Hand-over note after visiting the university flight labs

The labs teach flight control and test their own software. They want a ready-built quadcopter drone with an open, programmable autopilot. Students crash it, repair it and fly it again.

We can expect 200 a year. To sell near 1,800 euros, each should cost us no more than 900 to make. We are a small workshop building research aircraft. Dedicated tooling is limited to 3,000 euros in all, and we neither stock nor cut fibre laminate.

What they need:
- 450 mm between diagonally opposite motors, which their flight software assumes.
- 0.4 kg of payload below. It uses the Raspberry Pi hole pattern (58 x 49 mm, M2.5, long side fore and aft) and needs a space 90 mm wide and 120 mm deep.
- 5 V at 3 A and a serial link for the payload. A short circuit there must not stop the autopilot.
- At most 2.5 kg all up, with thrust at least 1.7 times the loaded weight.
- 18 minutes of hover without payload, on about 200 W.
- Their existing packs: four-cell, 14.8 V, 5 Ah, 140 x 46 x 34 mm, 450 g, XT60 plug. Students change them without tools.
- A storage bay 620 mm square and 300 mm high, with propellers on.
- A level landing at 1.5 m/s with payload, leaving nothing bent.
- Standing safely on a 20 degree slope.
- Dry weather only, indoors and out, up to 35 °C.
- A motor changed with hand tools and no soldering.
- Flight logs read by USB-C cable without opening the body.
- Satellite positioning with a compass, 433 MHz telemetry and a 2.4 GHz pilot's link, to suit their ground equipment.

They want a closed, tidy body, because the present kits have wires hanging out that students catch and tear.

The designer's answer:

**What the rotors have to lift**

I set a budget of 1.5 kg with battery, so 1.9 kg with payload. The loaded weight is 18.6 N, and 1.7 times that asks 7.9 N of each rotor.

The 450 mm diagonal puts the motors 318 mm apart along each side. An 11-inch propeller would fit the storage bay, but its 140 mm radius would sweep 12 mm over the body, whose faces stand 127 mm from the motor axes. An 8-inch one needs about 18% more ideal power, as power goes with one over the diameter. I take a bought 240 mm propeller. It clears the body by 7 mm and its neighbour by 78 mm.

At 1.5 kg each rotor carries 3.7 N on a 0.045 m² disc, which takes about 86 W of ideal power for all four. A 200 W budget then allows 43% overall efficiency. Eighteen minutes uses 60 Wh of the pack's 74 Wh.

A 920 rpm/V outrunner gives 0.0104 N m/A, so 15 A makes about 0.155 N m. At that torque I expect 9.8 N at 9,500 rpm. Loaded hover needs 4.66 N, or 0.155 x 4.66 / 9.8 = 0.074 N m, against 0.10 N m lasting. The propeller sits directly on the shaft; a gearbox would only add weight and wear. Two 4 x 9 x 4 bearings carry the shaft. The hubs have left- and right-hand threads, so drag tightens them and a propeller cannot go on a motor of the wrong hand. Active braking stays off, or it could unscrew them.

**Arms that leave the middle free**

Arms on the true diagonals would run through the space I want for speed controllers. I sweep them 30 degrees from crosswise instead. The tubes then end about 75 mm ahead of and behind the centre, and the boards sit between the two pairs.

Moulded arms would use up the tooling money, so I use sawn 6061 tube, 16 mm outside with a 1.5 mm wall. Strength is easy; stiffness decides. From motor axis to the first clamp face is 134 mm, so with a 1 mm wall 3EI/L³ gives 115 N/mm. With about 94 g at the end, that rings at 176 Hz on rigid clamps. A 12 mm tube of the same wall would ring at 110 Hz, and loaded hover runs at 109 Hz. Give in the clamps and plates lowers the 176 Hz to an estimated 147 to 165 Hz, and the rotors' maximum of 158 Hz falls inside that. The 1.5 mm wall gives 156 N/mm and, with 96 g and the same give, 161 to 186 Hz. That lies above the rotors and below the 200 Hz at which their two blades pass the arms in hover, which a 2 mm wall could reach. It costs about 35 g on the four arms.

Each tube enters a milled pod by 20 mm and is held by a pinch screw and a cross bolt. At the body, two split clamps at 26 mm centres grip it between two plates. One jig drills the cross hole and a pin hole near the root, so the motor stands upright without adjustment.

**Coming down at 1.5 m/s**

At 1.9 kg the landing carries 2.1 J. If skids, struts and rubber feet give 7 mm together, the peak is 600 N, or 300 N a leg and 32 g.

Vertical struts from the same roots would give a track of only 80 mm. With the centre of mass no higher than the arms, at 216 mm, that tips at about 10 degrees. Leaning the struts 20 degrees brings the skids to 220 mm apart and the tipping angle to 27 degrees. Four separate legs would double the root fittings, so I use two T-shaped ones.

Half a leg's load acts 119 mm from the skid's sleeve: 150 x 119 / 66.4 mm³ = 269 MPa. That would be at the yield of 6061, so the skids are 7075 tube, 12 mm with a 0.7 mm wall. The struts are 16 mm in the same alloy and wall.

The lean has a price: 300 N at 70 mm is 21 N m at each leg's root. A single 1.5 mm plate, even with 100 mm of its width working, would see 21,000 / 37.5 = 560 MPa. So upright brackets take the moment to both plates, 24 mm apart. With fibre laminate ruled out, the plates are 7075 sheet, 1.5 mm below and 1.2 mm above, laser cut.

Battery and payload pull on the tray with 0.85 kg x 32 g = 270 N. A flat 1.5 mm tray, 40 mm wide beside its window, would reach 4,050 / 15 = 270 MPa over the 120 mm between posts. Soft 5052 yields at 193 MPa. Two 10 mm bent-up flanges bring that down to about 4,050 / 79 = 51 MPa, and the soft sheet bends well and accepts clinched payload standoffs. These are blind, so no payload screw can reach the pack.

**Current, heat and a compass in one small body**

The pack slides in from the nose to a padded stop, which sets the centre of mass. Its plug sits 23 mm ahead of the pack, with room for finger and thumb. The panel socket screws to the lower plate, so no plugging force reaches a board.

Full throttle draws 60 A. Controllers in the pods would put 9 g more on each arm's end and lower its frequency by about 5%. I tape all four to the lower plate, which spreads their heat, with vents below and in the tail. Motor leads run inside the tubes to bullet plugs under hand windows in the upper plate.

The payload has its own fuse, 5.1 V regulator and four-pole M8 socket. The autopilot has a separate 5 V converter. Its 26 g board stands on four soft balls totalling 2 N/mm, which gives about 44 Hz and passes roughly a quarter of the rotors' 100 Hz shake. A short lead takes USB-C to a window in the left flank.

The compass wants distance from the supply current. A mast 50 mm taller than the roof puck would put its top at 303 mm, over the storage height. So the puck sits directly on the roof, and the return current is kept close to its supply. The 433 MHz whip and the pilot's aerials hang under the tail, outside the metal frame.

**A closed shell without a mould**

An injection mould for the shell breaks the tooling limit. Thermoforming is cheaper to tool, but the inner posts would have to be glued in. I have canopy, belly cover, lead cover and puck sintered from PA12 powder and painted, with posts, bosses and ribs grown in. The arm slots open downward, so the canopy lifts off after six screws, and one lead is then unplugged.

The pack's leads and plug would hang open under the nose, where students could catch them. The lead cover encloses them, and the pack closes its rear end. It sits on two hook-and-loop pads and pulls off by hand. The pads keep it 3 mm below the belly, and that gap has about twice the area of the air inlets behind it. Two clips on the tray's left flange hold the payload's cable.

**Putting it together, and taking it apart**

The lower plate comes first, with clamp saddles, power board and connectors. Belly cover and tray posts follow, then legs, controllers and arms. The autopilot hangs under the upper plate and goes on with it; canopy, tray, battery, lead cover and, last of all, the propellers close the job. Motor order and directions are checked before any propeller is fitted, because the four command leads can be swapped, and so can each motor's three plugs. The pack is unplugged again before the propellers go on.

To change a motor, a student pulls off the lead cover, unplugs the pack, removes the canopy, parts three plugs, takes out the cross bolt and four motor screws, and draws the leads through the tube. The new motor's direction is checked with all four propellers off, as at the first build.

**Check against the brief**

- Motor diagonal: met, 450 mm.
- Payload pattern and space: met; 102 mm between the struts at the mounting faces, and 149 mm to the floor.
- Mass: to be weighed. A tally of the pieces comes nearer 1.70 kg than my 1.5 kg, so about 2.10 kg loaded, still under 2.5 kg.
- Thrust: to be tested; 2.1 times the loaded weight on budget, 1.9 on the tally.
- Hover of 18 minutes on 200 W: to be tested, and likely to miss the 200 W. At 1.70 kg it needs 52% overall efficiency. By my torque and speed the shafts alone take 171 W, which asks 86% of motors and controllers. Mass must come off, or a more efficient motor and propeller be found.
- Storage: met, 558 mm square and 259 mm high.
- Landing: to be tested. The lower plate is the weak spot, at an estimated 430 MPa beside a screw hole against a yield of 500. The heavier tally adds about 5%, and a harder landing can bend it. If the test does, the plate must be thicker.
- Slope: met; it tips at 27 degrees, and 20 degrees asks a friction of 0.36, which dry rubber exceeds on hard ground.
- Payload supply, serial link (the socket's other two poles) and short circuit: to be tested on the bench.
- Battery change without tools: met, by a pull-off cover, straps and one plug. That plug is also the only full isolation, and the cover must come off to reach it. I have yet to ask the labs whether they need a switch outside.
- Motor change without soldering: met, provided that spare motors come with their plugs fitted.
- Logs by cable: met; the 14 x 7.5 mm window passes a 12.35 x 6.5 mm plug.
- Open, programmable autopilot: not shown. The board is drawn, but its open firmware has still to be chosen.
- Closed body without hanging wires: partly met. Motor and signal wires run inside, and the battery's leads and plug are under their cover. A payload's cable still runs outside; two clips hold it to the tray's flange, but the bend between its plug and the first clip can be caught, and needs a nearer clip or a guard, not yet in the model. The aerials have to stay outside, but as a stiff whip and two closed tubes.
- Dry use to 35 °C: to be tested. The vents leave it unsealed.
- Radio links and satellite receiver: fitted; range and reception to be tested.
- Compass: to be tested. I estimate a disturbance of 28% of the Earth's field at full current. If the autopilot cannot correct that, the supply pairs must lie closer together.
- Volume of 200 a year: the processes suit it.
- Cost and tooling: not costed; to be priced against 900 and 3,000 euros before release. Printed shells, sawn tube, laser-cut sheet and bought motors and propellers serve both.

At the low end of my estimate the arms ring only 3 Hz above the rotors' maximum. They may still resonate near full throttle, to be checked in a run-up before the first flight. One that breaks in flight drops the aircraft, so if they do, the tubes have to be sized again on the measured give of the clamps.

design.py (build123d, millimetres) builds the pieces and their assembly, and ends with product, the parts list, where each made piece names the folder of its shop programs. Its other words: bodies: what moves as one, the first standing still; joins: how the copies of a body hold; joints: a tree, each at 0 in the pose drawn; flexible: thin and springy; cables: drawn only; order: each copy with the way it comes from, and how far; show: about six seconds of the product at work; in_place: wound, tied or threaded where it sits; yearly: how many are made in a year; spec: the ratings, loads, sizes and flows of such a product; drives: what moves each axis; tools: tool points with their payload; balances: it walks, flies, swims or balances. Part 1 of 3:

FILE: design.py
"""450 mm quadcopter development platform. The nose points to -y; left and right are the aircraft's."""
import math

from build123d import *


def sin(degrees):
    return math.sin(math.radians(degrees))


def cos(degrees):
    return math.cos(math.radians(degrees))


# Rotor layout
DIAGONAL = 450
MOTOR_XY = DIAGONAL / 2 * cos(45)
ARM_SWEEP = 30
ROTORS = {  # side in x, side in y, hand (1 is anticlockwise from above), blade angle at rest
    "front right": (-1, -1, 1, -30),
    "front left": (1, -1, -1, 37),
    "rear left": (1, 1, 1, -41),
    "rear right": (-1, 1, -1, 48),
}

# Holes and fits
M3_CLEAR, M3_COARSE, M25_CLEAR = 3.4, 3.6, 2.9
TUBE_D, TUBE_WALL, SEAT_PLAY = 16, 1.5, 0.05
LEAD_IN = 0.4
CORNER_R = 3.2  # inside corners, for a 6 mm cutter
SLIT, LUG_W = 1, 8

# Arm: x runs inward from the motor axis, z from the tube's axis
TUBE_FROM, TUBE_TO = 18, 169
CLAMPS_AT = (137, 163)
POD_D, POD_BORE, POD_TOP, POD_BOTTOM, POD_DECK = 33, 29.5, 1, -15, 3
SPOKE_W, DECK_HUB_D, DECK_RIM_D, WINDOW_R, POD_CHAMFER_FROM = 7, 15, 29, 1.6, 60
SOCKET_D, SOCKET_FLATS, SOCKET_FROM, SOCKET_TO = 19.5, 18.5, 15, 38
NECK_TO, NECK_BOTTOM, WIRE_WAY_D, WIRE_WAY_FROM = 17, -10, 13, 11
BOLT_AT, BOLT_HOLE, LUG_L, LUG_BOTTOM, PINCH_Z, PINCH_SEAT_D = 29, 2.7, 5.5, -14, -11.3, 5
POD_SAW_D, POD_SAW_END = 20, (27, -17.2)  # the slit runs out in the saw's radius
CLAMP_W, CLAMP_T, CLAMP_PITCH, CLAMP_GAP = 28, 6, 22, 0.2
PIN_D, PIN_L, PIN_SEAT, PIN_HOLE = 2, 5, 1.98, 2.1  # clocks the tube so that the motor stands upright
GROMMET_BORE, GROMMET_L, GROMMET_FLANGE, GROMMET_GRIP = 10.5, 3.5, 1.2, 0.5
BULLET_D, BULLET_PIN_L, SLEEVE_D, PLUG_L, RECEPTACLE_L = 3.5, 7.5, 4.8, 10, 12  # 3.5 mm bullet connectors, which pass pod, tube and grommet one by one

# Motor: z from its mounting face
MOTOR_HOLES = [(pitch / 2 * cos(a), pitch / 2 * sin(a)) for pitch, a in ((16, 45), (19, 135), (16, 225), (19, 315))]  # standard 16 x 19 M3 base
MOTOR_RELIEF, MOTOR_D, MOTOR_H = 8, 28, 26
BASE_FOOT_D, BASE_FLOOR, BASE_H, BEARING_TUBE_D = 24, 4, 5.5, 10.5
BEARING_BORE, BEARING_D, BEARING_W, BEARINGS_AT = 4, 9, 4, (1.5, 16.5)
STATOR_D, STATOR_H, STATOR_AT, TEETH, TOOTH_W = 22, 12, 8, 12, 1.6
AIR_GAP, POLES, RING_BORE, RING_FROM, RING_TO = 0.25, 14, 26, 6, 22
BELL_VENTS = 5
SEAT_D, SEAT_FLATS, SEAT_H, SHAFT_THREAD, SHAFT_TOP = 8, 7, 3.5, 6, 11  # propeller seat and M6 thread
LEAD_Z, LEAD_PITCH = 2.6, 2.2

# Propeller: z from its seat on the motor
HUB_D, HUB_H, DRAFT = 14.6, 8, 1
HUB_BORE = 8.2  # round, so that the hub turns freely over the flats of the motor's seat
BLADE = [  # radius, leading edge y and z, trailing edge y and z, thickness
    (5, 4.5, 5.8, -4.5, 2, 3.4),
    (9, 5.4, 6.5, -6.4, 1, 3.6),
    (15, 6.2, 7.1, -10.2, -0.2, 3.6),
    (22, 7.3, 7.5, -15.5, -1.3, 3.3),
    (30, 8.5, 8, -19, -1.8, 3),
    (40, 8.5, 8.2, -18.6, -1.2, 2.6),
    (52, 7.3, 8.1, -15.9, 0.8, 2.3),
    (66, 6.1, 7.9, -13.3, 2.5, 2),
    (80, 5.2, 7.6, -11.2, 3.6, 1.8),
    (94, 4.5, 7.3, -9.2, 4.3, 1.6),
    (106, 3.9, 7.1, -7.8, 4.7, 1.4),
    (114, 3.5, 7, -6.8, 4.9, 1.3),
    (118, 3, 6.9, -6, 5, 1.2),
    (120, 2, 6.7, -4.5, 5.3, 1.2),
]
TRAILING_EDGE = 0.5
NUT_D, NUT_RIM = 15, 1
NUT_FLATS, NUT_SLEEVE_L, NUT_THREAD_L, NUT_HOLE_L = 9, 4, 8.6, 10.2  # the hexagon that is moulded into the hub

LOWER_TOP, UPPER_UNDER = -11, 13
LOWER_T, UPPER_T = 1.5, 1.2
LOWER_UNDER, UPPER_TOP = LOWER_TOP - LOWER_T, UPPER_UNDER + UPPER_T
PLATE_HOLE, PLATE_R, CROSS_R, PLATE_FACET = 3.2, 2, 4, 86
NOSE_NOTCH, TAIL_NOTCH = (10, -105), (17, 92.5)  # room for buzzer, button and aerial leads
ROOT_WINDOW, BOARD_WINDOW, AIR_WINDOW, AIR_WINDOW_Y, INLET_WINDOW, INLET_Y = (14, 26), (34, 48), (26, 26), 46, (12, 20), 76
HAND_WINDOW, HAND_WINDOW_AT = (28, 23), (22, 51.5)  # over the motor plugs and the tray posts' screws
CANOPY_POSTS, TRAY_POSTS = (47, 64), (29, 60)

# Canopy: z from the arms' axes
FACET = 90  # from the centre to the four faces that the arms pass through
RIM_Z, ROOF_Z, WALL, FLARE = -15, 22.5, 1.5, 3
NOSE_Y, NOSE_X, CHEEK_X, SHOULDER_X, WAIST_X, WAIST_Y = -129, 23, 34, 55, 49.5, 49
TAIL_X, NOTCH_X, NOTCH_FLOOR_X, NOTCH_Y = 40.5, 31, 22, 107.5
PANEL_X, PANEL_SLOPE, PANEL_STEP, CROWN = 34, 2.5, 1.5, 4
BROW_Y, TAIL_BEVEL_Y, EAVES_R = -97, 82, 0.8
ARM_SLOT = 17.2  # open to the rim, so that the canopy lifts off; the belly cover's tongues close it
POST_D, INSERT_D, INSERT_HOLE_L, END_BOSS_H = 8, 4, 6.5, 9
END_SCREWS = [(0, NOSE_Y + POST_D / 2), (0, NOTCH_Y - POST_D / 2)]
VENT_W, VENT_L, VENT_PITCH, BELLY_VENT_L = 2.5, 16, 6, 12
BELLY_T, PRINT_PLAY, NOSE_RIB_Y, NOSE_RIB_L = 1.2, 0.4, -94, 44
BELLY_Z = RIM_Z - BELLY_T
BUTTON_AT, LAMP_AT, BUZZER_AT, PANEL_BOSS_D = (9, 98), (0, 80), (0, -113.5), 11
BUTTON_HOLE, BUTTON_GRIP, BUTTON_H, LAMP_D, BUZZER_D, BUZZER_H = 7.4, 4, 14, 5, 12, 7.5
LEAD_PORT, LEAD_PORT_AT, COLLAR_T = (11, 6), (-40, -33), 1  # passes the JST GH plugs of the spare CAN, I2C and servo leads; its collar lines the plate's edge

# Aerials: under the tail, outside the metal frame, behind the pack and below the propellers
SMA_AT, SMA_THREAD, SMA_PITCH, SMA_FLAT, SMA_FLATS = (-9, 98), 6.35, 0.706, 2.7, 8  # SMA bulkhead socket, 1/4-36 UNS
SMA_BUSH_L, SMA_FLANGE_H, SMA_BACK_H, SMA_NUT_H, SMA_MATED_L, SMA_PLAY = 11, 2, 7, 1.8, 4.5, 0.15
WHIP_D, WHIP_TIP_D, WHIP_NUT_L, WHIP_L = 9, 6, 12, 110  # a helical quarter wave for 433 MHz
GUIDE_AT, GUIDE_SPLAY, GUIDE_SWEEP = (21, 101), 45, 30  # the receiver's two aerials stand square to each other
GUIDE_D, GUIDE_FROM, GUIDE_SEAT, GUIDE_TO, GUIDE_PLAY = 5.6, -3, 6, 15, 0.3
AERIAL_TUBE_D, AERIAL_TUBE_BORE, AERIAL_TUBE_L, COAX_D = 3, 2, 45, 1.1  # the tube holds the aerial's bare 31 mm straight

# Satellite puck: z from its seat on the roof
PUCK_Y, PUCK_SEAT_Z = 52, 25
PUCK_D, PUCK_BASE_H, PUCK_FLOOR, PUCK_BORE = 49.5, 5.5, 1.5, 41.5
LID_D, LID_EDGE_Z, LID_TOP_Z, LID_WALL = 46.5, 10, 12.5, 1.4
PUCK_SCREW_R, PUCK_SCREW_CLEAR, PUCK_PILOT, PUCK_LEAD_Y, PUCK_LEAD_D = 17, 2.6, 1.7, -9, 10  # the lead's hole passes its plug

# Landing gear: z runs up the strut
LEG_ANGLE, SKID_X, STRUT_L = 20, 110, 188
SKID_D, SKID_L = 12, 276
GEAR_WALL = 0.7
SPRING_PIN_D, STRUT_PIN_L, SKID_PIN_L, STRUT_PIN_AT, PIN_FACE_D, PIN_FACE_X = 2, 20, 16, 8, 3, 7.4  # flush pins set the skids square and centred
FOOT_D, FOOT_NECK_D, FOOT_L, FOOT_END, FOOT_GRIP = 21, 16, 22, 4, 0.6
TEE_SLEEVE_D, TEE_L, TEE_BLOCK_L, TEE_BLOCK_W, TEE_SEAT_Z, TEE_H = 15, 40, 22, 20, 8, 28
TEE_WEB_L, TEE_WEB_H, TEE_SCREW_Y, TEE_SCREW_Z = 34, 15, 13.5, 11.5
TEE_FLANK = math.degrees(math.acos(TEE_SLEEVE_D / 2 / math.hypot(TEE_BLOCK_W / 2, TEE_SEAT_Z - 1)) - math.atan2(TEE_SEAT_Z - 1, TEE_BLOCK_W / 2))  # tangent to the sleeve
LEG_BOSS_D, LEG_SEAT_Z, LEG_MOUTH_Z, LEG_FLANGE_Z = 20, -9, -31, -6.5
LEG_FLANGE_X, LEG_FLANGE_W, LEG_STEP_X, LEG_STEP_Z = (-11, 10.5), 38, 8, -4.5
LEG_LUG_Y, LEG_PINCH_Y, LEG_PINCH_Z, LEG_SAW_D, LEG_SAW_END = 17, 13.6, -26, 32, (23, -23)
LEG_ROWS, LEG_ROW_Y = (-5.5, 3.5), 15  # in the face that meets the plate
LEG_SCREWS = [(x, y) for x in LEG_ROWS for y in (-LEG_ROW_Y, LEG_ROW_Y)]
LEG_THREAD_L, LEG_HOLE_L = 6.5, (11, 8)
BRACKET_X, BRACKET_T, BRACKET_FOOT_H, BRACKET_WEB_X = (-8.5, 7.5), 6, 5, -2  # takes a leg's moment up to the upper plate
LEG_L = TEE_SEAT_Z + STRUT_L - LEG_SEAT_Z
LEG_X = SKID_X - LEG_L * sin(LEG_ANGLE)
ARM_Z = FOOT_D / 2 + LEG_L * cos(LEG_ANGLE) - LOWER_UNDER

# Battery and tray
BATTERY = (46, 140, 34)
PAD, PAD_WING, PAD_R = (43, 128, 1.5), (56, 66), 3  # the wings cover the heads of the payload's standoffs
TRAY_W, TRAY_L, TRAY_T, TRAY_WINDOW, TRAY_WINDOW_PITCH = 72, 130, 1.5, (32, 30), 38
FLANGE_H, BEND_R = 10, 1.5  # both long edges are bent up, and carry pack and payload to the posts in a hard landing
STOP_W, STOP_H, BUMPER = 30, 15, (25, 10, 1.5)  # the tray's rear end is bent up and padded, and stops the pack at the centre of mass
STOP_Y = BATTERY[1] / 2 + BUMPER[2]
TRAY_POST_D, TRAY_POST_L, SPIGOT_D, POST_THREAD_L, POST_HOLE_L = 7, 46, 5.5, 8, 9.5
TRAY_TOP = LOWER_UNDER - TRAY_POST_L
STRAP_Y, STRAP_W, STRAP_T, STRAP_SLOT = 44.5, 16, 1.2, (18, 3.5)
PAYLOAD_PITCH = (49, 58)  # Raspberry Pi pattern, M2.5, lengthwise between the struts
STANDOFF_D, STANDOFF_L, STANDOFF_THREAD_L, STANDOFF_HOLE_L = 4.2, 8, 5, 6  # blind and flush on top, so that no screw or nut can reach the pack
XT60_AT, XT60_PITCH, XT60_BODY, XT60_PLUG_L = (0, -97.5), 7.2, (15.6, 8.2), 10  # XT60 panel connector, ahead of the pack, its mouth flush with the belly
XT60_FLANGE, XT60_SCREW_PITCH, XT60_BACK_H, XT60_CUP_H = (27, 10, 4), 20.5, 8, 4
LEAD_COVER, LEAD_COVER_R, LEAD_COVER_Y = (52, 38, 37), 6, -BATTERY[1] / 2 - 1  # over the pack's leads and plug
COVER_EAR, COVER_PAD = (12, 24), (10, 20, 3)  # the pads' height is also the gap that feeds the cooling inlets
COVER_PADS = [(side * (LEAD_COVER[0] + COVER_EAR[0]) / 2, LEAD_COVER_Y - LEAD_COVER[1] / 2) for side in (-1, 1)]
PAYLOAD_CLIP, PAYLOAD_CABLE_D, PAYLOAD_CLIPS = (7, 9, 5), 5, [(TRAY_W / 2, 20), (TRAY_W / 2, 50)]  # on the flat of the tray's left flange

# Electronics
BOARD_T, BOARD_HOLE, BOARD_R = 1.6, 3.5, 2
M3_FLATS, M3_NUT_H, SPACER_H = 5.5, 2.4, 3  # a tapped spacer clamps each screw to the lower plate, and a nut the power board on the spacer
POWER_Z = LOWER_TOP + SPACER_H
POWER_TOP = POWER_Z + BOARD_T
POWER_SIZE, POWER_EARS, POWER_SCREWS = (61, 54), (78, 20), (26, 22.5)
INLET_AT, INLET_PITCH, INLET_HOLE = (0, -11.5), 8, 3  # plated holes for the 12 AWG pair from the XT60
OUTLET_X, XT30_PITCH, XT30_BODY, XT30_SETBACK, XT30_NOSE_L, XT30_PLUG_L, XT30_HOLE = 11.5, 5, (10.2, 5.2), 8, 6, 11, 1.9  # XT30 connectors
POWER_PORT, PAYLOAD_PORT, PORT_H, PORT_PITCH = (-35, 0), (34.5, 0), 4.2, 1.25  # JST GH for the power lead, Molex CLIK-Mate for the payload's regulator
CLASP_PITCH = 1  # Molex Pico-Clasp, for buzzer and panel
CONTROLLER, CONTROLLER_NOTCH, CONTROLLER_GAP = (70, 56), (7, 14), 5
DAMPER_AT, DAMPER_HOLE, DAMPER_D, DAMPER_FLANGE, DAMPER_WALL, DAMPER_H = (30.5, 23.5), 4.5, 9, (7, 1.2), 0.7, 7
RAIL_POST_Y, RAIL_POST_L, RAIL_W, RAIL_LUG_W = 34.5, 12, 5, 9  # two rails hang from the upper plate, and the flight controller stands on their dampers
RAIL_TOP = UPPER_UNDER - RAIL_POST_L
CONTROLLER_Z = RAIL_TOP + DAMPER_H
ESC, ESC_AT, ESC_PHASE_PITCH = (25, 13, 6), (34.5, 49), 4
BULLET_X, BULLET_Z, BULLET_PITCH, SLEEVE_GRIP = 26, 0, 5.4, 0.1  # the motor plugs lie in a clip on their speed controller
REGULATOR, REGULATOR_AT = (13, 20, 5), (39.5, 30)
PAYLOAD_AT, PAYLOAD_THREAD, PAYLOAD_FLAT, PAYLOAD_FLATS, PAYLOAD_H = (41.5, -33), 10, 4.6, 12, 9  # M8 panel socket, IEC 61076-2-104; its plug hangs outside the tray's flange
USB, USB_AT, USB_SCREW_PITCH, USB_WINDOW = (10, 22, 6.5), (43, 30), 16, (14, 7.5)  # the window passes a USB-C plug's 12.35 x 6.5 grip
USB_Z = UPPER_UNDER - USB[2] / 2
RADIO, RADIO_Y = (26, 46, 6.5), -60
RECEIVER, RECEIVER_Y = (17, 22, 5), 82
GNSS_W, TAPE, THERMAL_TAPE = 26, (11, 20, 1), (20, 12, 0.3)
ESC_TOP, REGULATOR_TOP = (LOWER_TOP + THERMAL_TAPE[2] + size[2] for size in (ESC, REGULATOR))
CLIP, BUZZER_CLIP, PANEL_CLIP, COAX_CLIPS = (9, 9, 4.5), (0, -98), (14.5, 72), [(-41.5, 0), (-14.5, 72)]
PORTS = {  # sockets on the flight controller: JST GH, but for buzzer and panel
    "front right": (-14, -22.5), "front left": (14, -22.5), "rear left": (14, 22.5), "rear right": (-14, 22.5),
    "radio": (0, -22.5), "satellite": (0, 22.5), "power": (-22.5, -11), "receiver": (-22.5, 12.5), "buzzer": (22.5, -14), "usb": (22.5, 13),
    "companion": (-22.5, 2), "panel": (31.2, 13), "servo": (31.2, -13.2), "i2c": (-31.2, 13), "can": (-31.2, -13),
}

ON_FLOOR = (Align.CENTER, Align.CENTER, Align.MIN)
HANGING = (Align.CENTER, Align.CENTER, Align.MAX)


def corners(x, y):
    return [(sx * x, sy * y) for sx, sy, _, _ in ROTORS.values()]


STACK_HOLES, DAMPER_HOLES, RAIL_HOLES = corners(*POWER_SCREWS), corners(*DAMPER_AT), corners(DAMPER_AT[0], RAIL_POST_Y)
PAYLOAD_HOLES = corners(PAYLOAD_PITCH[0] / 2, PAYLOAD_PITCH[1] / 2)
GUIDES = [Plane((side * GUIDE_AT[0], GUIDE_AT[1], RIM_Z), z_dir=(side * sin(GUIDE_SPLAY), cos(GUIDE_SPLAY) * sin(GUIDE_SWEEP), -cos(GUIDE_SPLAY) * cos(GUIDE_SWEEP))) for side in (-1, 1)]
XT60_HOLES = [(XT60_AT[0] + side * XT60_SCREW_PITCH / 2, XT60_AT[1]) for side in (-1, 1)]
USB_HOLES = [(USB_AT[0], USB_AT[1] + side * USB_SCREW_PITCH / 2) for side in (-1, 1)]
OUTLETS = [Location((x, y, 0), (0, 0, 0 if y > 0 else 180)) for x, y in corners(OUTLET_X, POWER_SIZE[1] / 2)]
PUCK_SCREWS = [(PUCK_SCREW_R * cos(a), PUCK_SCREW_R * sin(a)) for a in range(0, 360, 90)]
ARMS = [Location((sx * MOTOR_XY, sy * MOTOR_XY, 0), (0, 0, math.degrees(math.atan2(-sy * sin(ARM_SWEEP), -sx * cos(ARM_SWEEP))))) for sx, sy, _, _ in ROTORS.values()]
CLAMPS = [arm * Pos(at, 0, 0) for arm in ARMS for at in CLAMPS_AT]
CLAMP_HOLES = [tuple((clamp * Pos(0, side * CLAMP_PITCH / 2, 0)).position)[:2] for clamp in CLAMPS for side in (-1, 1)]
SOCKET_HOLES = [(side * (LEG_X + x), side * y) for side in (1, -1) for x, y in LEG_SCREWS]
FOOT_HOLES, WEB_HOLES = SOCKET_HOLES[0:2] + SOCKET_HOLES[4:6], SOCKET_HOLES[2:4] + SOCKET_HOLES[6:8]
FACET_AT = MOTOR_XY * (cos(ARM_SWEEP) + sin(ARM_SWEEP)) - FACET
LEG_FACE = Plane((0, 0, 0), x_dir=(cos(LEG_ANGLE), 0, -sin(LEG_ANGLE)), z_dir=(sin(LEG_ANGLE), 0, cos(LEG_ANGLE)))


def facet_y(x, facet=FACET):
    return (facet - x * cos(ARM_SWEEP)) / sin(ARM_SWEEP)


def both_sides(half):
    return half + [(-x, y) for x, y in reversed(half)]


def canopy_plan(flare):
    """The canopy's outline, anticlockwise, with the flanks moved out by flare."""
    shoulder, waist = SHOULDER_X + flare, WAIST_X + flare
    return both_sides([(NOSE_X, NOSE_Y), (CHEEK_X, -facet_y(CHEEK_X)), (shoulder, -facet_y(shoulder)), (waist, -WAIST_Y), (waist, WAIST_Y),
                       (shoulder, facet_y(shoulder)), (TAIL_X, facet_y(TAIL_X)), (NOTCH_X, facet_y(TAIL_X)), (NOTCH_FLOOR_X, NOTCH_Y)])


def inset(points, by):
    """An anticlockwise polygon with each side moved inward."""
    out = []
    for before, here, after in zip(points[-1:] + points[:-1], points, points[1:] + points[:1]):
        a, b = ((Vector(q) - Vector(p)).normalized() for p, q in ((before, here), (here, after)))
        shift = Vector(-a.Y - b.Y, a.X + b.X) * (by / (1 + a.dot(b)))
        out.append((here[0] + shift.X, here[1] + shift.Y))
    return out


def inside_corners(sketch, radius):
    """The vertices of a sketch that lie on a circle about its origin, where a lug meets a boss."""
    return [v for v in sketch.vertices() if abs(math.hypot(v.X, v.Y) - radius) < 1e-4 and abs(min(abs(v.X), abs(v.Y)) - LUG_W / 2) < 1e-4]


def tube_seat(plane, diameter, depth):
    """The bore for a tube, with its lead-in, cut from a plane along its normal."""
    r = (diameter + SEAT_PLAY) / 2
    return [plane * Solid.make_cylinder(r, depth), plane * Solid.make_cone(r + LEAD_IN, r, LEAD_IN)]


def flatted(diameter, flat):
    """A circle with a flat toward +x, which keeps a panel socket from turning."""
    with BuildSketch(mode=Mode.PRIVATE) as outline:
        Circle(diameter / 2)
        with Locations((flat, 0)):
            Rectangle(diameter, diameter, align=(Align.MIN, Align.CENTER), mode=Mode.SUBTRACT)
    return outline.sketch


def pinch_hole(plane):
    """The M2.5 screw's hole across a slit lug: clear on the side of the plane's normal, tapped on the other."""
    return [plane * Solid.make_cylinder(M25_CLEAR / 2, LUG_W), plane * Pos(0, 0, -LUG_W) * Solid.make_cylinder(2.5 / 2, LUG_W)]


# ---------------------------------------------------------------- shell


def canopy_body(wall):
    """The faceted body with its crowned centre panel, or with wall the room inside it."""
    top, roof = inset(canopy_plan(0), wall), ROOF_Z - wall
    tail_y = facet_y(TAIL_X)
    with BuildPart() as panel:
        with BuildSketch(Plane.XZ) as crown:
            with BuildLine():
                edge = PANEL_X - wall / 2
                Polyline((PANEL_SLOPE - edge, roof + PANEL_STEP), (-edge, roof), (edge, roof), (edge - PANEL_SLOPE, roof + PANEL_STEP))
                ThreePointArc((edge - PANEL_SLOPE, roof + PANEL_STEP), (0, roof + CROWN), (PANEL_SLOPE - edge, roof + PANEL_STEP))
            make_face()
        extrude(amount=-NOSE_Y, both=True)
        with BuildSketch(Plane.YZ):  # bevels at brow and tail
            Polygon((NOSE_Y, roof), (tail_y, roof), (tail_y, roof + 0.5), (2 * TAIL_BEVEL_Y - tail_y, roof + 2 * CROWN - 0.5), (2 * BROW_Y - NOSE_Y, roof + 2 * CROWN), align=None)
        extrude(amount=SHOULDER_X, both=True, mode=Mode.INTERSECT)
        with BuildSketch(Plane.XY.offset(roof)):
            Polygon(*top, align=None)
        extrude(amount=2 * CROWN, mode=Mode.INTERSECT)
    rim = inset(canopy_plan(FLARE), wall)
    flanks = Solid.make_loft([Wire.make_polygon([(x, y, z) for x, y in plan]) for plan, z in ((rim, RIM_Z), (top, roof))], ruled=True)
    return flanks + panel.part


def make_canopy():
    puck_pad = Pos(0, PUCK_Y, ROOF_Z) * Solid.make_cylinder(PUCK_D / 2 + WALL, CROWN)
    outside, room = canopy_body(0), canopy_body(WALL) - puck_pad
    with BuildPart() as canopy:
        add(outside)
        flanks, roof = ([edge for face in canopy.faces() if low < face.normal_at().Z < high for edge in face.edges()] for low, high in ((-0.2, 0.2), (0.2, 2)))
        fillet([edge for edge in flanks if edge in roof], EAVES_R)  # a small blend all round the roof
        add(room, mode=Mode.SUBTRACT)
        with BuildSketch(Plane.XY.offset(LOWER_TOP)):  # posts that stand on the lower plate, tied to the flanks
            with Locations(*corners(*CANOPY_POSTS)):
                Circle(POST_D / 2)
        extrude(amount=ROOF_Z - WALL / 2 - LOWER_TOP)
        for sx, sy in corners(1, 1):
            with BuildSketch(Plane.XZ.offset(-sy * CANOPY_POSTS[1])):
                flank = (SHOULDER_X + WAIST_X) / 2 - WALL / 2
                Polygon(*[(sx * x, z) for x, z in ((CANOPY_POSTS[0], LOWER_TOP), (flank + FLARE, LOWER_TOP), (flank, ROOF_Z - WALL / 2), (CANOPY_POSTS[0], ROOF_Z - WALL / 2))[::sx]], align=None)
            extrude(amount=WALL / 2, both=True)
        with BuildSketch(Plane.XY.offset(RIM_Z)):  # screw bosses in nose and tail
            with Locations(*END_SCREWS):
                Circle(POST_D / 2 - 0.2)
        extrude(amount=END_BOSS_H)
        with Locations(*[(x, y, LOWER_TOP) for x, y in corners(*CANOPY_POSTS)], *[(x, y, RIM_Z) for x, y in END_SCREWS]):
            Cylinder(INSERT_D / 2, INSERT_HOLE_L, align=ON_FLOOR, mode=Mode.SUBTRACT)
        with Locations((0, PUCK_Y, PUCK_SEAT_Z)):  # flat seat for the puck, on a thickened pad
            Cylinder(PUCK_D / 2 + PRINT_PLAY, CROWN, align=ON_FLOOR, mode=Mode.SUBTRACT)
        with Locations((0, PUCK_Y, ROOF_Z)):
            with Locations(*PUCK_SCREWS):
                Cylinder(PUCK_SCREW_CLEAR / 2, CROWN, align=ON_FLOOR, mode=Mode.SUBTRACT)
            with Locations((0, PUCK_LEAD_Y)):
                Cylinder(PUCK_LEAD_D / 2, CROWN, align=ON_FLOOR, mode=Mode.SUBTRACT)
        for arm in ARMS:
            with BuildSketch(Plane(arm * Plane.YZ.offset(FACET_AT + WALL / 2).location)):
                Circle(ARM_SLOT / 2)
                Rectangle(ARM_SLOT, -2 * RIM_Z, align=(Align.CENTER, Align.MAX))
            extrude(amount=WALL, both=True, mode=Mode.SUBTRACT)
        with BuildSketch(Plane.XZ.offset(-NOTCH_Y)):  # cooling outlets in the tail
            with Locations((0, (ROOF_Z + RIM_Z) / 2 + 3)):
                with GridLocations(VENT_PITCH, 0, 6, 1):
                    SlotOverall(VENT_L, VENT_W, rotation=90)
        extrude(amount=2 * WALL, both=True, mode=Mode.SUBTRACT)
        with BuildSketch(Plane.YZ.offset(WAIST_X)):  # window for the USB socket
            with Locations((USB_AT[1], USB_Z)):
                RectangleRounded(*USB_WINDOW, 2.5)
        extrude(amount=2 * WALL, both=True, mode=Mode.SUBTRACT)
    return canopy.part


def make_belly_cover():
    boss_h, collar_h = LOWER_UNDER - BELLY_Z, LOWER_TOP + COLLAR_T - BELLY_Z
    sma_hole = flatted(SMA_THREAD + 2 * SMA_PLAY, SMA_FLAT + SMA_PLAY)
    with BuildPart() as belly:
        with BuildSketch(Plane.XY.offset(BELLY_Z)):
            Polygon(*canopy_plan(FLARE), align=None)
        extrude(amount=BELLY_T)
        with BuildSketch(Plane.XY.offset(BELLY_Z)):  # bosses and ribs that bear on the lower plate
            with Locations(*corners(*CANOPY_POSTS), *corners(*TRAY_POSTS)):
                Circle(POST_D / 2 + 0.5)
            with GridLocations(0, 2 * (TRAY_POSTS[1] + 2), 1, 2):
                Rectangle(2 * CANOPY_POSTS[0], BELLY_T)
            with Locations((0, NOSE_RIB_Y)):
                with GridLocations(2 * NOSE_X - 2, 0, 2, 1):
                    Rectangle(BELLY_T, NOSE_RIB_L)
            with Locations(BUTTON_AT, LAMP_AT, SMA_AT):
                Circle(PANEL_BOSS_D / 2)
            with Locations(BUZZER_AT):
                Circle(BUZZER_D / 2 + BELLY_T)
        extrude(amount=boss_h)
        with BuildSketch(Plane.XY.offset(BELLY_Z)):  # collar of the lead port
            with Locations(LEAD_PORT_AT):
                SlotOverall(*[size + 2 * COLLAR_T for size in LEAD_PORT], rotation=90)
        extrude(amount=collar_h)
        for guide in GUIDES:  # sockets for the aerial tubes
            with BuildSketch(guide.offset(GUIDE_FROM)):
                Circle(GUIDE_D / 2)
            extrude(amount=GUIDE_TO - GUIDE_FROM)
            for start, d in ((GUIDE_FROM - 1, AERIAL_TUBE_BORE), (GUIDE_SEAT, AERIAL_TUBE_D + GUIDE_PLAY)):
                with BuildSketch(guide.offset(start)):
                    Circle(d / 2)
                extrude(amount=GUIDE_TO - start, mode=Mode.SUBTRACT)
        for arm in ARMS:  # tongues that close the canopy's arm slots
            with BuildSketch(Plane(arm * Plane.YZ.offset(FACET_AT).location)):
                with Locations((0, -3)):
                    Rectangle(ARM_SLOT - 2 * PRINT_PLAY, -RIM_Z - 3, align=(Align.CENTER, Align.MAX))
                Circle(ARM_SLOT / 2, mode=Mode.SUBTRACT)
            extrude(amount=WALL)
        with Locations((*BUZZER_AT, RIM_Z)):
            Cylinder(BUZZER_D / 2 + 0.2, boss_h, align=ON_FLOOR, mode=Mode.SUBTRACT)
        with BuildSketch(Plane.XY.offset(BELLY_Z)):
            for places, d in ((corners(*CANOPY_POSTS) + END_SCREWS, M3_COARSE), (corners(*TRAY_POSTS), SPIGOT_D + 2 * PRINT_PLAY), ([PAYLOAD_AT], PAYLOAD_FLATS + 4.5),
                              ([BUTTON_AT], BUTTON_HOLE), ([LAMP_AT], LAMP_D + 0.4), ([BUZZER_AT], 3)):
                with Locations(*places):
                    Circle(d / 2)
            with Locations(XT60_AT):
                RectangleRounded(*XT60_FLANGE[:2], 2)
            with Locations(SMA_AT):
                add(sma_hole)
            with Locations(LEAD_PORT_AT):
                SlotOverall(*LEAD_PORT, rotation=90)
            inner, outer = LEG_X + LEG_FLANGE_X[0] / cos(LEG_ANGLE), WAIST_X + FLARE  # open to the edge, so that the cover drops past the legs
            with GridLocations(inner + outer, 0, 2, 1):
                Rectangle(outer - inner + 2 * PRINT_PLAY, LEG_FLANGE_W + 2 * PRINT_PLAY)
            with Locations((0, -INLET_Y)):  # cooling inlets
                with GridLocations(VENT_PITCH, 0, 3, 1):
                    SlotOverall(VENT_L, VENT_W, rotation=90)
            with Locations(*corners(*ESC_AT)):  # air for the plate under each speed controller
                with GridLocations(VENT_PITCH, 0, 4, 1):
                    SlotOverall(BELLY_VENT_L, VENT_W, rotation=90)
        extrude(amount=collar_h, mode=Mode.SUBTRACT)
    return belly.part


def make_puck_base():
    with BuildPart() as base:
        Cylinder(PUCK_D / 2, PUCK_BASE_H, align=ON_FLOOR)
        fillet(base.edges().sort_by(Axis.Z)[-1], 2)
        with Locations((0, 0, PUCK_FLOOR)):
            Cylinder(PUCK_BORE / 2, PUCK_BASE_H, align=ON_FLOOR, mode=Mode.SUBTRACT)
        with BuildSketch():
            with Locations(*PUCK_SCREWS):
                Circle(PUCK_SCREW_CLEAR / 2)
            with Locations((0, PUCK_LEAD_Y)):
                Circle(PUCK_LEAD_D / 2)
        extrude(amount=PUCK_FLOOR, mode=Mode.SUBTRACT)
    return base.part


def make_puck_lid():
    r, spigot, under = LID_D / 2, PUCK_BORE / 2 - 0.3, LID_TOP_Z - LID_WALL
    with BuildPart() as lid:
        with BuildSketch(Plane.XZ) as section:
            with BuildLine():
                Polyline((0, LID_TOP_Z), (0, under))
                TangentArc((0, under), (spigot - LID_WALL, LID_EDGE_Z - 0.7), tangent=(1, 0))
                Polyline((spigot - LID_WALL, LID_EDGE_Z - 0.7), (spigot - LID_WALL, PUCK_BASE_H - 2), (spigot - LEAD_IN, PUCK_BASE_H - 2), (spigot, PUCK_BASE_H - 2 + LEAD_IN),
                         (spigot, PUCK_BASE_H), (r, PUCK_BASE_H), (r, LID_EDGE_Z))
                TangentArc((0, LID_TOP_Z), (r, LID_EDGE_Z), tangent=(1, 0))
            make_face()
            fillet([v for v in section.vertices() if abs(v.X - r) < 1e-4 and abs(v.Y - LID_EDGE_Z) < 1e-4], 3.5)
        revolve(axis=Axis.Z)
        with Locations(*[(x, y, PUCK_FLOOR) for x, y in PUCK_SCREWS]):  # screw bosses
            Cylinder(2.8, LID_EDGE_Z + 0.3 - PUCK_FLOOR, align=ON_FLOOR)
            Cylinder(PUCK_PILOT / 2, 7, align=ON_FLOOR, mode=Mode.SUBTRACT)
        with Locations((0, r, LID_EDGE_Z - 0.5)):  # the notch that marks the tail
            Box(3.5, 8, 3, align=ON_FLOOR, mode=Mode.SUBTRACT)
    return lid.part


# ---------------------------------------------------------------- centre frame


def plate_outline(waist):
    """Both plates reach out to the four outer clamps, and leave the nose free for the buzzer and the tail for button and aerials."""
    nose, tail = -facet_y(34.5, PLATE_FACET), facet_y(38.5, PLATE_FACET)
    return [NOSE_NOTCH, (17, nose), (34.5, nose), *[(x, -y) for x, y in reversed(waist)], *waist, (38.5, tail), (30, tail), TAIL_NOTCH]


ROOTS = [arm * Pos(sum(CLAMPS_AT) / 2, 0, 0) for arm in ARMS]


def make_lower_plate():
    """It also spreads the speed controllers' heat to the arms and legs."""
    with BuildPart() as plate:
        with BuildSketch() as flat:
            Polygon(*both_sides(plate_outline([(50, WAIST_Y), (53, facet_y(53, PLATE_FACET))])), align=None)
            fillet(flat.vertices(), PLATE_R)
            for places, d in ((CLAMP_HOLES + SOCKET_HOLES + STACK_HOLES + corners(*TRAY_POSTS), PLATE_HOLE), (corners(*CANOPY_POSTS), M3_COARSE)):
                with Locations(*places):
                    Circle(d / 2, mode=Mode.SUBTRACT)
            with Locations(XT60_AT):
                RectangleRounded(XT60_BODY[0] + 0.4, XT60_BODY[1] + 0.4, 0.5, mode=Mode.SUBTRACT)
                SlotCenterToCenter(XT60_SCREW_PITCH, M25_CLEAR, mode=Mode.SUBTRACT)
            with BuildSketch(mode=Mode.SUBTRACT):  # a flat clocks the payload socket
                with Locations(PAYLOAD_AT):
                    Circle(PAYLOAD_THREAD / 2 + 0.15)
                    with Locations((PAYLOAD_FLAT + 0.15, 0)):
                        Rectangle(PAYLOAD_THREAD, PAYLOAD_THREAD, align=(Align.MIN, Align.CENTER), mode=Mode.SUBTRACT)
            with Locations(LEAD_PORT_AT):
                SlotOverall(*[size + 2 * (COLLAR_T + PRINT_PLAY) for size in LEAD_PORT], rotation=90, mode=Mode.SUBTRACT)
            with Locations(*ROOTS):
                RectangleRounded(*ROOT_WINDOW, 4, mode=Mode.SUBTRACT)
            with GridLocations(0, 2 * INLET_Y, 1, 2):
                RectangleRounded(*INLET_WINDOW, 4, mode=Mode.SUBTRACT)
            with GridLocations(0, 2 * AIR_WINDOW_Y, 1, 2):
                RectangleRounded(*AIR_WINDOW, 6, mode=Mode.SUBTRACT)
            RectangleRounded(*BOARD_WINDOW, 8, mode=Mode.SUBTRACT)
        extrude(amount=LOWER_T)
    return plate.part


def make_upper_plate():
    ear, cross_x, cross_y = DAMPER_FLANGE[0] / 2, CONTROLLER[0] / 2 + 1, CONTROLLER[1] / 2 + CONTROLLER_GAP

    def on_cross(v):
        return min(abs(abs(v.X) - cross_x), abs(abs(v.Y) - cross_y)) < 1e-4

    with BuildPart() as plate:
        with BuildSketch() as flat:
            Polygon(*both_sides(plate_outline([(47.5, WAIST_Y), (41, 56), (41, 71), (51, 77), (51, facet_y(51, PLATE_FACET))])), align=None)
            Rectangle(2 * cross_x, 2 * (DAMPER_AT[1] - ear), mode=Mode.SUBTRACT)  # the corners of this cross catch the dampers' rubber heads on the rebound
            Rectangle(2 * (DAMPER_AT[0] - ear), 2 * cross_y, mode=Mode.SUBTRACT)
            fillet([v for v in flat.vertices() if not on_cross(v)], PLATE_R)
            fillet([v for v in flat.vertices() if on_cross(v)], CROSS_R)  # the legs' thrust passes round these corners
            for places, d in ((CLAMP_HOLES + WEB_HOLES + RAIL_HOLES, PLATE_HOLE), (USB_HOLES, M25_CLEAR)):
                with Locations(*places):
                    Circle(d / 2, mode=Mode.SUBTRACT)
            with Locations(*corners(*HAND_WINDOW_AT)):
                RectangleRounded(*HAND_WINDOW, 5, mode=Mode.SUBTRACT)
            with Locations(*ROOTS):
                RectangleRounded(*ROOT_WINDOW, 4, mode=Mode.SUBTRACT)
        extrude(amount=UPPER_T)
    return plate.part


def make_damper_rail():
    """The origin lies between its two dampers. It also holds the payload's supply leads down, away from the flight controller."""
    span, reach = 2 * DAMPER_AT[0], RAIL_POST_Y - DAMPER_AT[1]
    with BuildPart() as rail:
        with BuildSketch() as flat:
            Rectangle(span, RAIL_W)
            with Locations((0, reach / 2)):
                with GridLocations(span, 0, 2, 1):
                    SlotCenterToCenter(reach, RAIL_LUG_W, rotation=90)
            fillet([v for v in flat.vertices() if abs(abs(v.Y) - RAIL_W / 2) < 1e-4], PLATE_R)
            for y, d in ((0, DAMPER_HOLE), (reach, M3_CLEAR)):
                with Locations((-span / 2, y), (span / 2, y)):
                    Circle(d / 2, mode=Mode.SUBTRACT)
        extrude(amount=UPPER_T)
    return rail.part


def make_leg_bracket():
    """z = 0 on the lower plate. Both screws go on into the leg socket; the long one also clamps the upper plate."""
    with BuildPart() as bracket:
        with Locations((BRACKET_X[0], 0, 0)):
            Box(BRACKET_X[1] - BRACKET_X[0], BRACKET_T, BRACKET_FOOT_H, align=(Align.MIN, Align.CENTER, Align.MIN))
        with Locations((BRACKET_WEB_X, 0, 0)):
            Box(BRACKET_X[1] - BRACKET_WEB_X, BRACKET_T, UPPER_UNDER - LOWER_TOP, align=(Align.MIN, Align.CENTER, Align.MIN))
        with Locations(*[(x, 0) for x in LEG_ROWS]):
            Hole(M3_CLEAR / 2)
    return bracket.part


def make_clamp_saddle():
    with BuildPart() as saddle:
        with Locations((0, 0, LOWER_TOP)):
            Box(CLAMP_T, CLAMP_W, -LOWER_TOP - CLAMP_GAP, align=ON_FLOOR)
        Cylinder(TUBE_D / 2, CLAMP_T, rotation=(0, 90, 0), mode=Mode.SUBTRACT)
        with GridLocations(0, CLAMP_PITCH, 1, 2):
            Hole(3 / 2)  # M3
        Hole(PIN_SEAT / 2)
    return saddle.part


def make_clamp_cap():
    with BuildPart() as cap:
        with Locations((0, 0, CLAMP_GAP)):
            Box(CLAMP_T, CLAMP_W, UPPER_UNDER - CLAMP_GAP, align=ON_FLOOR)
        Cylinder(TUBE_D / 2, CLAMP_T, rotation=(0, 90, 0), mode=Mode.SUBTRACT)
        with GridLocations(0, CLAMP_PITCH, 1, 2):
            Hole(M3_CLEAR / 2)
    return cap.part


# ---------------------------------------------------------------- arms


def make_arm_tube():
    with BuildPart() as tube:
        with BuildSketch(Plane.YZ.offset(TUBE_FROM)):
            Circle(TUBE_D / 2)
            Circle(TUBE_D / 2 - TUBE_WALL, mode=Mode.SUBTRACT)
        extrude(amount=TUBE_TO - TUBE_FROM)
        with Locations((BOLT_AT, 0, 0)):
            Cylinder(BOLT_HOLE / 2, 2 * TUBE_D, rotation=(90, 0, 0), mode=Mode.SUBTRACT)
        with Locations((CLAMPS_AT[1], 0, 0)):
            Cylinder(PIN_HOLE / 2, TUBE_D, align=HANGING, mode=Mode.SUBTRACT)
    return tube.part


def make_motor_pod():
    with BuildPart() as socket:
        with BuildSketch(Plane.YZ.offset(NECK_TO)) as lugged:
            Circle(SOCKET_D / 2)
            Rectangle(LUG_W, -LUG_BOTTOM, align=(Align.CENTER, Align.MAX))
            fillet(inside_corners(lugged, SOCKET_D / 2), CORNER_R)
        extrude(amount=BOLT_AT + LUG_L / 2 - NECK_TO)
        with Locations((NECK_TO, 0, NECK_BOTTOM)):
            Box(BOLT_AT - LUG_L / 2 - NECK_TO, SOCKET_D, SOCKET_D, align=(Align.MIN, Align.CENTER, Align.MAX), mode=Mode.SUBTRACT)
        with BuildSketch(Plane.YZ.offset(SOCKET_FROM)):
            Circle(SOCKET_D / 2)
        extrude(amount=SOCKET_TO - SOCKET_FROM)
        Box(4 * SOCKET_TO, SOCKET_FLATS, 4 * SOCKET_D, mode=Mode.INTERSECT)  # flats for bolt head and nut
    with BuildPart() as pod:
        with Locations((0, 0, POD_BOTTOM)):
            Cylinder(POD_D / 2, POD_TOP - POD_BOTTOM, align=ON_FLOOR)
        with BuildSketch(Plane.XY.offset(NECK_BOTTOM)) as neck:  # a square neck where the socket meets the ring
            Circle(POD_D / 2)
            Rectangle(NECK_TO, SOCKET_FLATS, align=(Align.MIN, Align.CENTER))
            fillet([v for v in neck.vertices() if 0 < v.X < NECK_TO - 1], CORNER_R)
        extrude(amount=POD_TOP - NECK_BOTTOM)
        add(socket.part)
        with Locations((0, 0, POD_BOTTOM)):
            Cylinder(POD_BORE / 2, POD_TOP - POD_DECK - POD_BOTTOM, align=ON_FLOOR, mode=Mode.SUBTRACT)
        with BuildSketch(Plane.XY.offset(POD_TOP)) as deck:  # four windows between the spokes
            Circle(DECK_RIM_D / 2)
            Circle(DECK_HUB_D / 2, mode=Mode.SUBTRACT)
            for angle in (45, -45):
                Rectangle(POD_D, SPOKE_W, rotation=angle, mode=Mode.SUBTRACT)
            fillet(deck.vertices(), WINDOW_R)
            Circle(MOTOR_RELIEF / 2)
            with Locations(*MOTOR_HOLES):
                Circle(PLATE_HOLE / 2)
        extrude(amount=-POD_DECK, mode=Mode.SUBTRACT)
        with BuildSketch(Plane.XZ.rotated((0, 0, POD_CHAMFER_FROM))):  # chamfer round the deck
            Polygon((POD_D / 2 - LEAD_IN, POD_TOP), (POD_D / 2 + 1, POD_TOP - LEAD_IN - 1), (POD_D / 2 + 1, POD_TOP), align=None)
        revolve(axis=Axis.Z, revolution_arc=360 - 2 * POD_CHAMFER_FROM, mode=Mode.SUBTRACT)
        mouth = Plane((SOCKET_TO, 0, 0), z_dir=(-1, 0, 0))
        add(tube_seat(mouth, TUBE_D, SOCKET_TO - TUBE_FROM), mode=Mode.SUBTRACT)
        add(mouth * Solid.make_cylinder(WIRE_WAY_D / 2, SOCKET_TO - WIRE_WAY_FROM), mode=Mode.SUBTRACT)
        with BuildSketch(Plane.XZ):
            SlotCenterPoint((SOCKET_TO, POD_SAW_END[1]), POD_SAW_END, POD_SAW_D)
        extrude(amount=SLIT / 2, both=True, mode=Mode.SUBTRACT)
        with Locations((BOLT_AT, 0, 0)):
            Cylinder(BOLT_HOLE / 2, 2 * SOCKET_D, rotation=(90, 0, 0), mode=Mode.SUBTRACT)
        pinch = Plane((BOLT_AT, 0, PINCH_Z), z_dir=(0, 1, 0))
        add(pinch_hole(pinch), mode=Mode.SUBTRACT)
        add(pinch.offset(LUG_W / 2) * Solid.make_cylinder(PINCH_SEAT_D / 2, LUG_W), mode=Mode.SUBTRACT)
    return pod.part


def turned(*profile):
    """A body of revolution about z from its (radius, z) outline."""
    with BuildPart() as body:
        with BuildSketch(Plane.XZ):
            Polygon(*profile, align=None)
        revolve(axis=Axis.Z)
    return body.part


def ring(outside, bore, height, z=0):
    return turned((bore / 2, z), (outside / 2, z), (outside / 2, z + height), (bore / 2, z + height))


def make_grommet():
    bore, fit = GROMMET_BORE / 2, TUBE_D / 2 - TUBE_WALL
    return turned((bore, -GROMMET_L), (fit - LEAD_IN, -GROMMET_L), (fit + GROMMET_GRIP / 2, 2 * LEAD_IN - GROMMET_L), (fit + GROMMET_GRIP / 2, 0), (TUBE_D / 2, 0), (TUBE_D / 2, GROMMET_FLANGE), (bore + 0.7, GROMMET_FLANGE), (bore, 0))


def make_motor_plug():
    r, sleeve = BULLET_D / 2, SLEEVE_D / 2
    return turned((0, -PLUG_L), (sleeve - 1, -PLUG_L), (sleeve, 2 - PLUG_L), (sleeve, 0), (r, 0), (r, BULLET_PIN_L - 0.8), (r - 0.8, BULLET_PIN_L), (0, BULLET_PIN_L))


def make_motor_socket():
    r, sleeve = BULLET_D / 2, SLEEVE_D / 2
    return turned((r, 0), (sleeve, 0), (sleeve, RECEPTACLE_L - 2), (sleeve - 1, RECEPTACLE_L), (0, RECEPTACLE_L), (0, BULLET_PIN_L + 0.5), (r, BULLET_PIN_L + 0.5))


# ---------------------------------------------------------------- motor, bought as one unit


def make_motor_base():
    r, seat, tube = MOTOR_D / 2, BEARING_D / 2, BEARING_TUBE_D / 2
    low, high = BEARINGS_AT[0] + BEARING_W, BEARINGS_AT[1]
    body = turned((seat, 0), (BASE_FOOT_D / 2, 0), (r, BASE_FLOOR), (r, BASE_H), (r - 1, BASE_H), (r - 1.5, BASE_FLOOR), (tube + 0.5, BASE_FLOOR), (tube + 0.5, STATOR_AT), (tube, STATOR_AT),
                  (tube, high + BEARING_W), (seat, high + BEARING_W), (seat, high), (seat - 0.6, high), (seat - 0.6, low), (seat, low))
    with BuildPart() as base:
        add(body)
        with BuildSketch():  # cooling windows; the leads leave by the one that faces the arm
            Circle(r + 1)
            Circle(tube + 1.5, mode=Mode.SUBTRACT)
            for angle in (45, -45):
                Rectangle(2 * MOTOR_D, SPOKE_W - 1, rotation=angle, mode=Mode.SUBTRACT)
            with Locations(*MOTOR_HOLES):
                Circle(3 / 2)
        extrude(amount=BASE_FLOOR + 0.3, mode=Mode.SUBTRACT)
    return base.part


def make_motor_stator():
    with BuildPart() as stator:
        with BuildSketch(Plane.XY.offset(STATOR_AT)):
            Circle(STATOR_D / 2)
            Circle(STATOR_D / 2 - 0.8, mode=Mode.SUBTRACT)
            with PolarLocations(STATOR_D / 2, TEETH, start_angle=180 / TEETH):
                Rectangle(3, 1.4, mode=Mode.SUBTRACT)
            with PolarLocations(STATOR_D / 4, TEETH):
                Rectangle(STATOR_D / 2 - 0.8, TOOTH_W)
            Circle(BEARING_TUBE_D / 2 + 1.2)
            Circle(BEARING_TUBE_D / 2, mode=Mode.SUBTRACT)
        extrude(amount=STATOR_H)
    return stator.part


def make_motor_winding():  # twelve coils and the ring of links between them
    inner, outer, middle = BEARING_TUBE_D / 2 + 1.5, STATOR_D / 2 - 1.1, STATOR_AT + STATOR_H / 2
    with BuildPart() as coil:
        with BuildSketch(Plane.YZ.offset(inner)):
            with Locations((0, middle)):
                SlotOverall(STATOR_H + 3.2, 3.4, rotation=90)
                Rectangle(TOOTH_W, STATOR_H, mode=Mode.SUBTRACT)
        extrude(amount=outer - inner)
    links = ring(2 * inner + 3.4, 2 * inner + 0.6, 2.4, BASE_FLOOR + 0.5)
    with BuildPart() as winding:
        add(links)
        with PolarLocations(0, TEETH):
            add(coil.part)
        with Locations((inner + 1, 0, LEAD_Z - 1.2)):  # sleeved tails
            Box(4, 3 * LEAD_PITCH, 3.6, align=(Align.MIN, Align.CENTER, Align.MIN))
    return winding.part

def make_motor_bell():
    r, shaft, bearing_top = MOTOR_D / 2, BEARING_BORE / 2, BEARINGS_AT[1] + BEARING_W
    with BuildPart() as bell:
        with BuildSketch(Plane.XZ) as section:
            Polygon((shaft, bearing_top), (shaft + 0.7, bearing_top), (shaft + 0.7, bearing_top + 0.6), (4.5, bearing_top + 0.6), (5.5, MOTOR_H - 2.2), (r - 2, RING_TO + 0.6), (RING_BORE / 2 - 1, RING_TO - 1.5),
                    (RING_BORE / 2, RING_TO - 1.5), (RING_BORE / 2, RING_TO - 0.5), (r, RING_TO - 0.5), (r, MOTOR_H - 2), (HUB_D / 2 - 0.8, MOTOR_H - 0.6), (HUB_D / 2 - 0.8, MOTOR_H), (shaft, MOTOR_H), align=None)
            fillet([v for v in section.vertices() if abs(v.X - r) < 1e-4 and abs(v.Y - MOTOR_H + 2) < 1e-4], 2)
        revolve(axis=Axis.Z)
        with BuildSketch(Plane.XY.offset(bearing_top)) as vents:
            Circle(r - 2.3)
            Circle(HUB_D / 2, mode=Mode.SUBTRACT)
            with PolarLocations(r / 2, BELL_VENTS):
                Rectangle(r, 3, mode=Mode.SUBTRACT)
            fillet(vents.vertices(), 1.2)
        extrude(amount=MOTOR_H, mode=Mode.SUBTRACT)
    return bell.part


def make_motor_ring():
    return ring(MOTOR_D, RING_BORE, RING_TO - 0.5 - RING_FROM, RING_FROM)


def make_motor_magnets():  # fourteen arcs in their bed of glue
    bore = STATOR_D / 2 + AIR_GAP
    with BuildPart() as magnets:
        with BuildSketch(Plane.XY.offset(STATOR_AT)):
            Circle(RING_BORE / 2)
            Circle(bore, mode=Mode.SUBTRACT)
            with PolarLocations(bore, POLES):
                Rectangle(2.6, 1, mode=Mode.SUBTRACT)
        extrude(amount=STATOR_H)
    return magnets.part


def make_motor_shaft():
    r, groove, seat_top, tip = BEARING_BORE / 2, BEARINGS_AT[0] - 0.6, MOTOR_H + SEAT_H, MOTOR_H + SHAFT_TOP
    body = turned((0, -0.3), (r, -0.3), (r, groove), (1.6, groove), (1.6, BEARINGS_AT[0]), (r, BEARINGS_AT[0]), (r, MOTOR_H), (SEAT_D / 2, MOTOR_H), (SEAT_D / 2, seat_top - LEAD_IN),
                  (SEAT_D / 2 - LEAD_IN, seat_top), (SHAFT_THREAD / 2, seat_top), (SHAFT_THREAD / 2, tip - 0.6), (SHAFT_THREAD / 2 - 0.6, tip), (0, tip))
    with BuildPart() as shaft:
        add(body)
        Box(2 * SEAT_D, SEAT_FLATS, 4 * tip, mode=Mode.INTERSECT)
    return shaft.part


def make_motor_clip():
    with BuildPart() as clip:
        with BuildSketch(Plane.XY.offset(BEARINGS_AT[0] - 0.6)):
            Circle(3.5)
            Circle(1.6, mode=Mode.SUBTRACT)
            Rectangle(4, 2.7, align=(Align.MIN, Align.CENTER), mode=Mode.SUBTRACT)
        extrude(amount=0.6)
    return clip.part


def make_bearing_outer():  # 684ZZ with its balls and shields
    r, shield = BEARING_D / 2, 3.7
    return turned((shield, 0), (r, 0), (r, BEARING_W), (shield, BEARING_W), (shield, BEARING_W - 0.3), (2.83, BEARING_W - 0.3), (2.83, 0.3), (shield, 0.3))


def make_bearing_inner():
    return ring(5.6, BEARING_BORE, BEARING_W)


# ---------------------------------------------------------------- propellers, each bought with its nut moulded in


def aerofoil(row, hand):
    """One blade section: a round nose, a full back, a nearly flat face and a small land at the trailing edge."""
    radius, lead_y, lead_z, trail_y, trail_z, thick = row

    def point(u, side):
        form = 2.6 * math.sqrt(u) * (1 - u)
        rise = form * (thick - TRAILING_EDGE) * (0.85 if side > 0 else 0.15) + TRAILING_EDGE / 2 * min(1, math.sqrt(u / 0.05))
        return Vector(radius, hand * (lead_y + (trail_y - lead_y) * u), lead_z + (trail_z - lead_z) * u + side * rise)

    along = [(1 - cos(a)) / 2 for a in (15, 30, 50, 70, 90, 115, 140, 180)]
    points = [point(u, 1) for u in reversed(along)] + [point(0, 1)] + [point(u, -1) for u in along]
    return Wire([Edge.make_spline(points, parameters=[k / 16 for k in range(17)]), Edge.make_line(points[-1], points[0])])


def propeller(hand):
    r = HUB_D / 2
    end = r - HUB_H / 2 * math.tan(math.radians(DRAFT))
    hub = turned((0, 0), (end, 0), (r, HUB_H / 2), (end, HUB_H), (0, HUB_H))
    blade = Solid.make_loft([aerofoil(row, hand) for row in BLADE])
    with BuildPart() as prop:
        add(hub, rotation=(0, 0, 90))
        with PolarLocations(0, 2):
            add(blade)
        with BuildSketch(Plane.XY.offset(HUB_H)):
            RegularPolygon(NUT_FLATS / 2, 6, major_radius=False, rotation=30)
        extrude(amount=-NUT_SLEEVE_L, mode=Mode.SUBTRACT)
        Hole(HUB_BORE / 2)
    return prop.part


def make_propeller_ccw():
    return propeller(1)


def make_propeller_cw():
    return propeller(-1)


def make_spinner_nut():
    """M6, fast in the hub: the blades' drag screws it down until the hub is clamped on the bell, and neither hand goes on the other's motor.
    Silver nuts have a right-hand thread, for the anticlockwise rotors, and black ones a left-hand thread."""
    r, thread, floor = NUT_D / 2, SHAFT_THREAD / 2, NUT_HOLE_L - NUT_SLEEVE_L
    with BuildPart() as nut:
        with BuildSketch(Plane.XZ):
            with BuildLine():
                Polyline((0, NUT_RIM + r), (0, floor + 0.9), (2.5, floor), (2.5, NUT_THREAD_L - NUT_SLEEVE_L), (thread, NUT_THREAD_L - NUT_SLEEVE_L), (thread, 0), (r, 0), (r, NUT_RIM))
                TangentArc((r, NUT_RIM), (0, NUT_RIM + r), tangent=(0, 1))
            make_face()
        revolve(axis=Axis.Z)
        with BuildSketch():
            RegularPolygon(NUT_FLATS / 2, 6, major_radius=False, rotation=30)
            Circle(thread, mode=Mode.SUBTRACT)
        extrude(amount=-NUT_SLEEVE_L)
    return nut.part


# ---------------------------------------------------------------- landing gear


def pin_hole(z):
    """For a spring pin along x."""
    return Plane((-TUBE_D, 0, z), z_dir=(1, 0, 0)) * Solid.make_cylinder(SPRING_PIN_D / 2, 2 * TUBE_D)


def make_leg_socket():
    with BuildPart() as socket:
        with BuildSketch(Plane.XY.offset(LEG_MOUTH_Z)) as boss:
            Circle(LEG_BOSS_D / 2)
            Rectangle(LUG_W, LEG_LUG_Y, align=(Align.CENTER, Align.MIN))
            fillet(inside_corners(boss, LEG_BOSS_D / 2), CORNER_R)
        extrude(amount=LEG_FLANGE_Z - LEG_MOUTH_Z)
        with Locations((LEG_FLANGE_X[0], 0, LEG_FLANGE_Z)):
            Box(LEG_FLANGE_X[1] - LEG_FLANGE_X[0], LEG_FLANGE_W, 20, align=(Align.MIN, Align.CENTER, Align.MIN))
        split(bisect_by=LEG_FACE, keep=Keep.BOTTOM)
        with Locations(LEG_FACE):
            with Locations((LEG_STEP_X, 0, LEG_STEP_Z)):  # clears the canopy's rim
                Box(10, 2 * LEG_FLANGE_W, 10, align=(Align.MIN, Align.CENTER, Align.MIN), mode=Mode.SUBTRACT)
            with Locations(*LEG_SCREWS):
                Cylinder(3 / 2, LEG_THREAD_L, align=HANGING, mode=Mode.SUBTRACT)  # M3
            for x, depth in zip(LEG_ROWS, LEG_HOLE_L):
                with Locations((x, -LEG_ROW_Y), (x, LEG_ROW_Y)):
                    Cylinder(2.5 / 2, depth, align=HANGING, mode=Mode.SUBTRACT)
        add(tube_seat(Plane.XY.offset(LEG_MOUTH_Z), TUBE_D, LEG_SEAT_Z - LEG_MOUTH_Z), mode=Mode.SUBTRACT)
        with BuildSketch(Plane.YZ):
            SlotCenterPoint((LEG_SAW_END[0], LEG_MOUTH_Z), LEG_SAW_END, LEG_SAW_D)
        extrude(amount=SLIT / 2, both=True, mode=Mode.SUBTRACT)
        add(pinch_hole(Plane((0, LEG_PINCH_Y, LEG_PINCH_Z), z_dir=(1, 0, 0))), mode=Mode.SUBTRACT)
        add(pin_hole(LEG_SEAT_Z - STRUT_PIN_AT), mode=Mode.SUBTRACT)
    return socket.part


def make_strut():
    with BuildPart() as strut:
        with BuildSketch():
            Circle(TUBE_D / 2)
            Circle(TUBE_D / 2 - GEAR_WALL, mode=Mode.SUBTRACT)
        extrude(amount=STRUT_L)
        add([pin_hole(STRUT_PIN_AT), pin_hole(STRUT_L - STRUT_PIN_AT)], mode=Mode.SUBTRACT)
    return strut.part


def make_skid_tube():
    with BuildPart() as tube:
        with BuildSketch():
            Circle(SKID_D / 2)
            Circle(SKID_D / 2 - GEAR_WALL, mode=Mode.SUBTRACT)
        extrude(amount=SKID_L / 2, both=True)
        add(pin_hole(0), mode=Mode.SUBTRACT)
    return tube.part
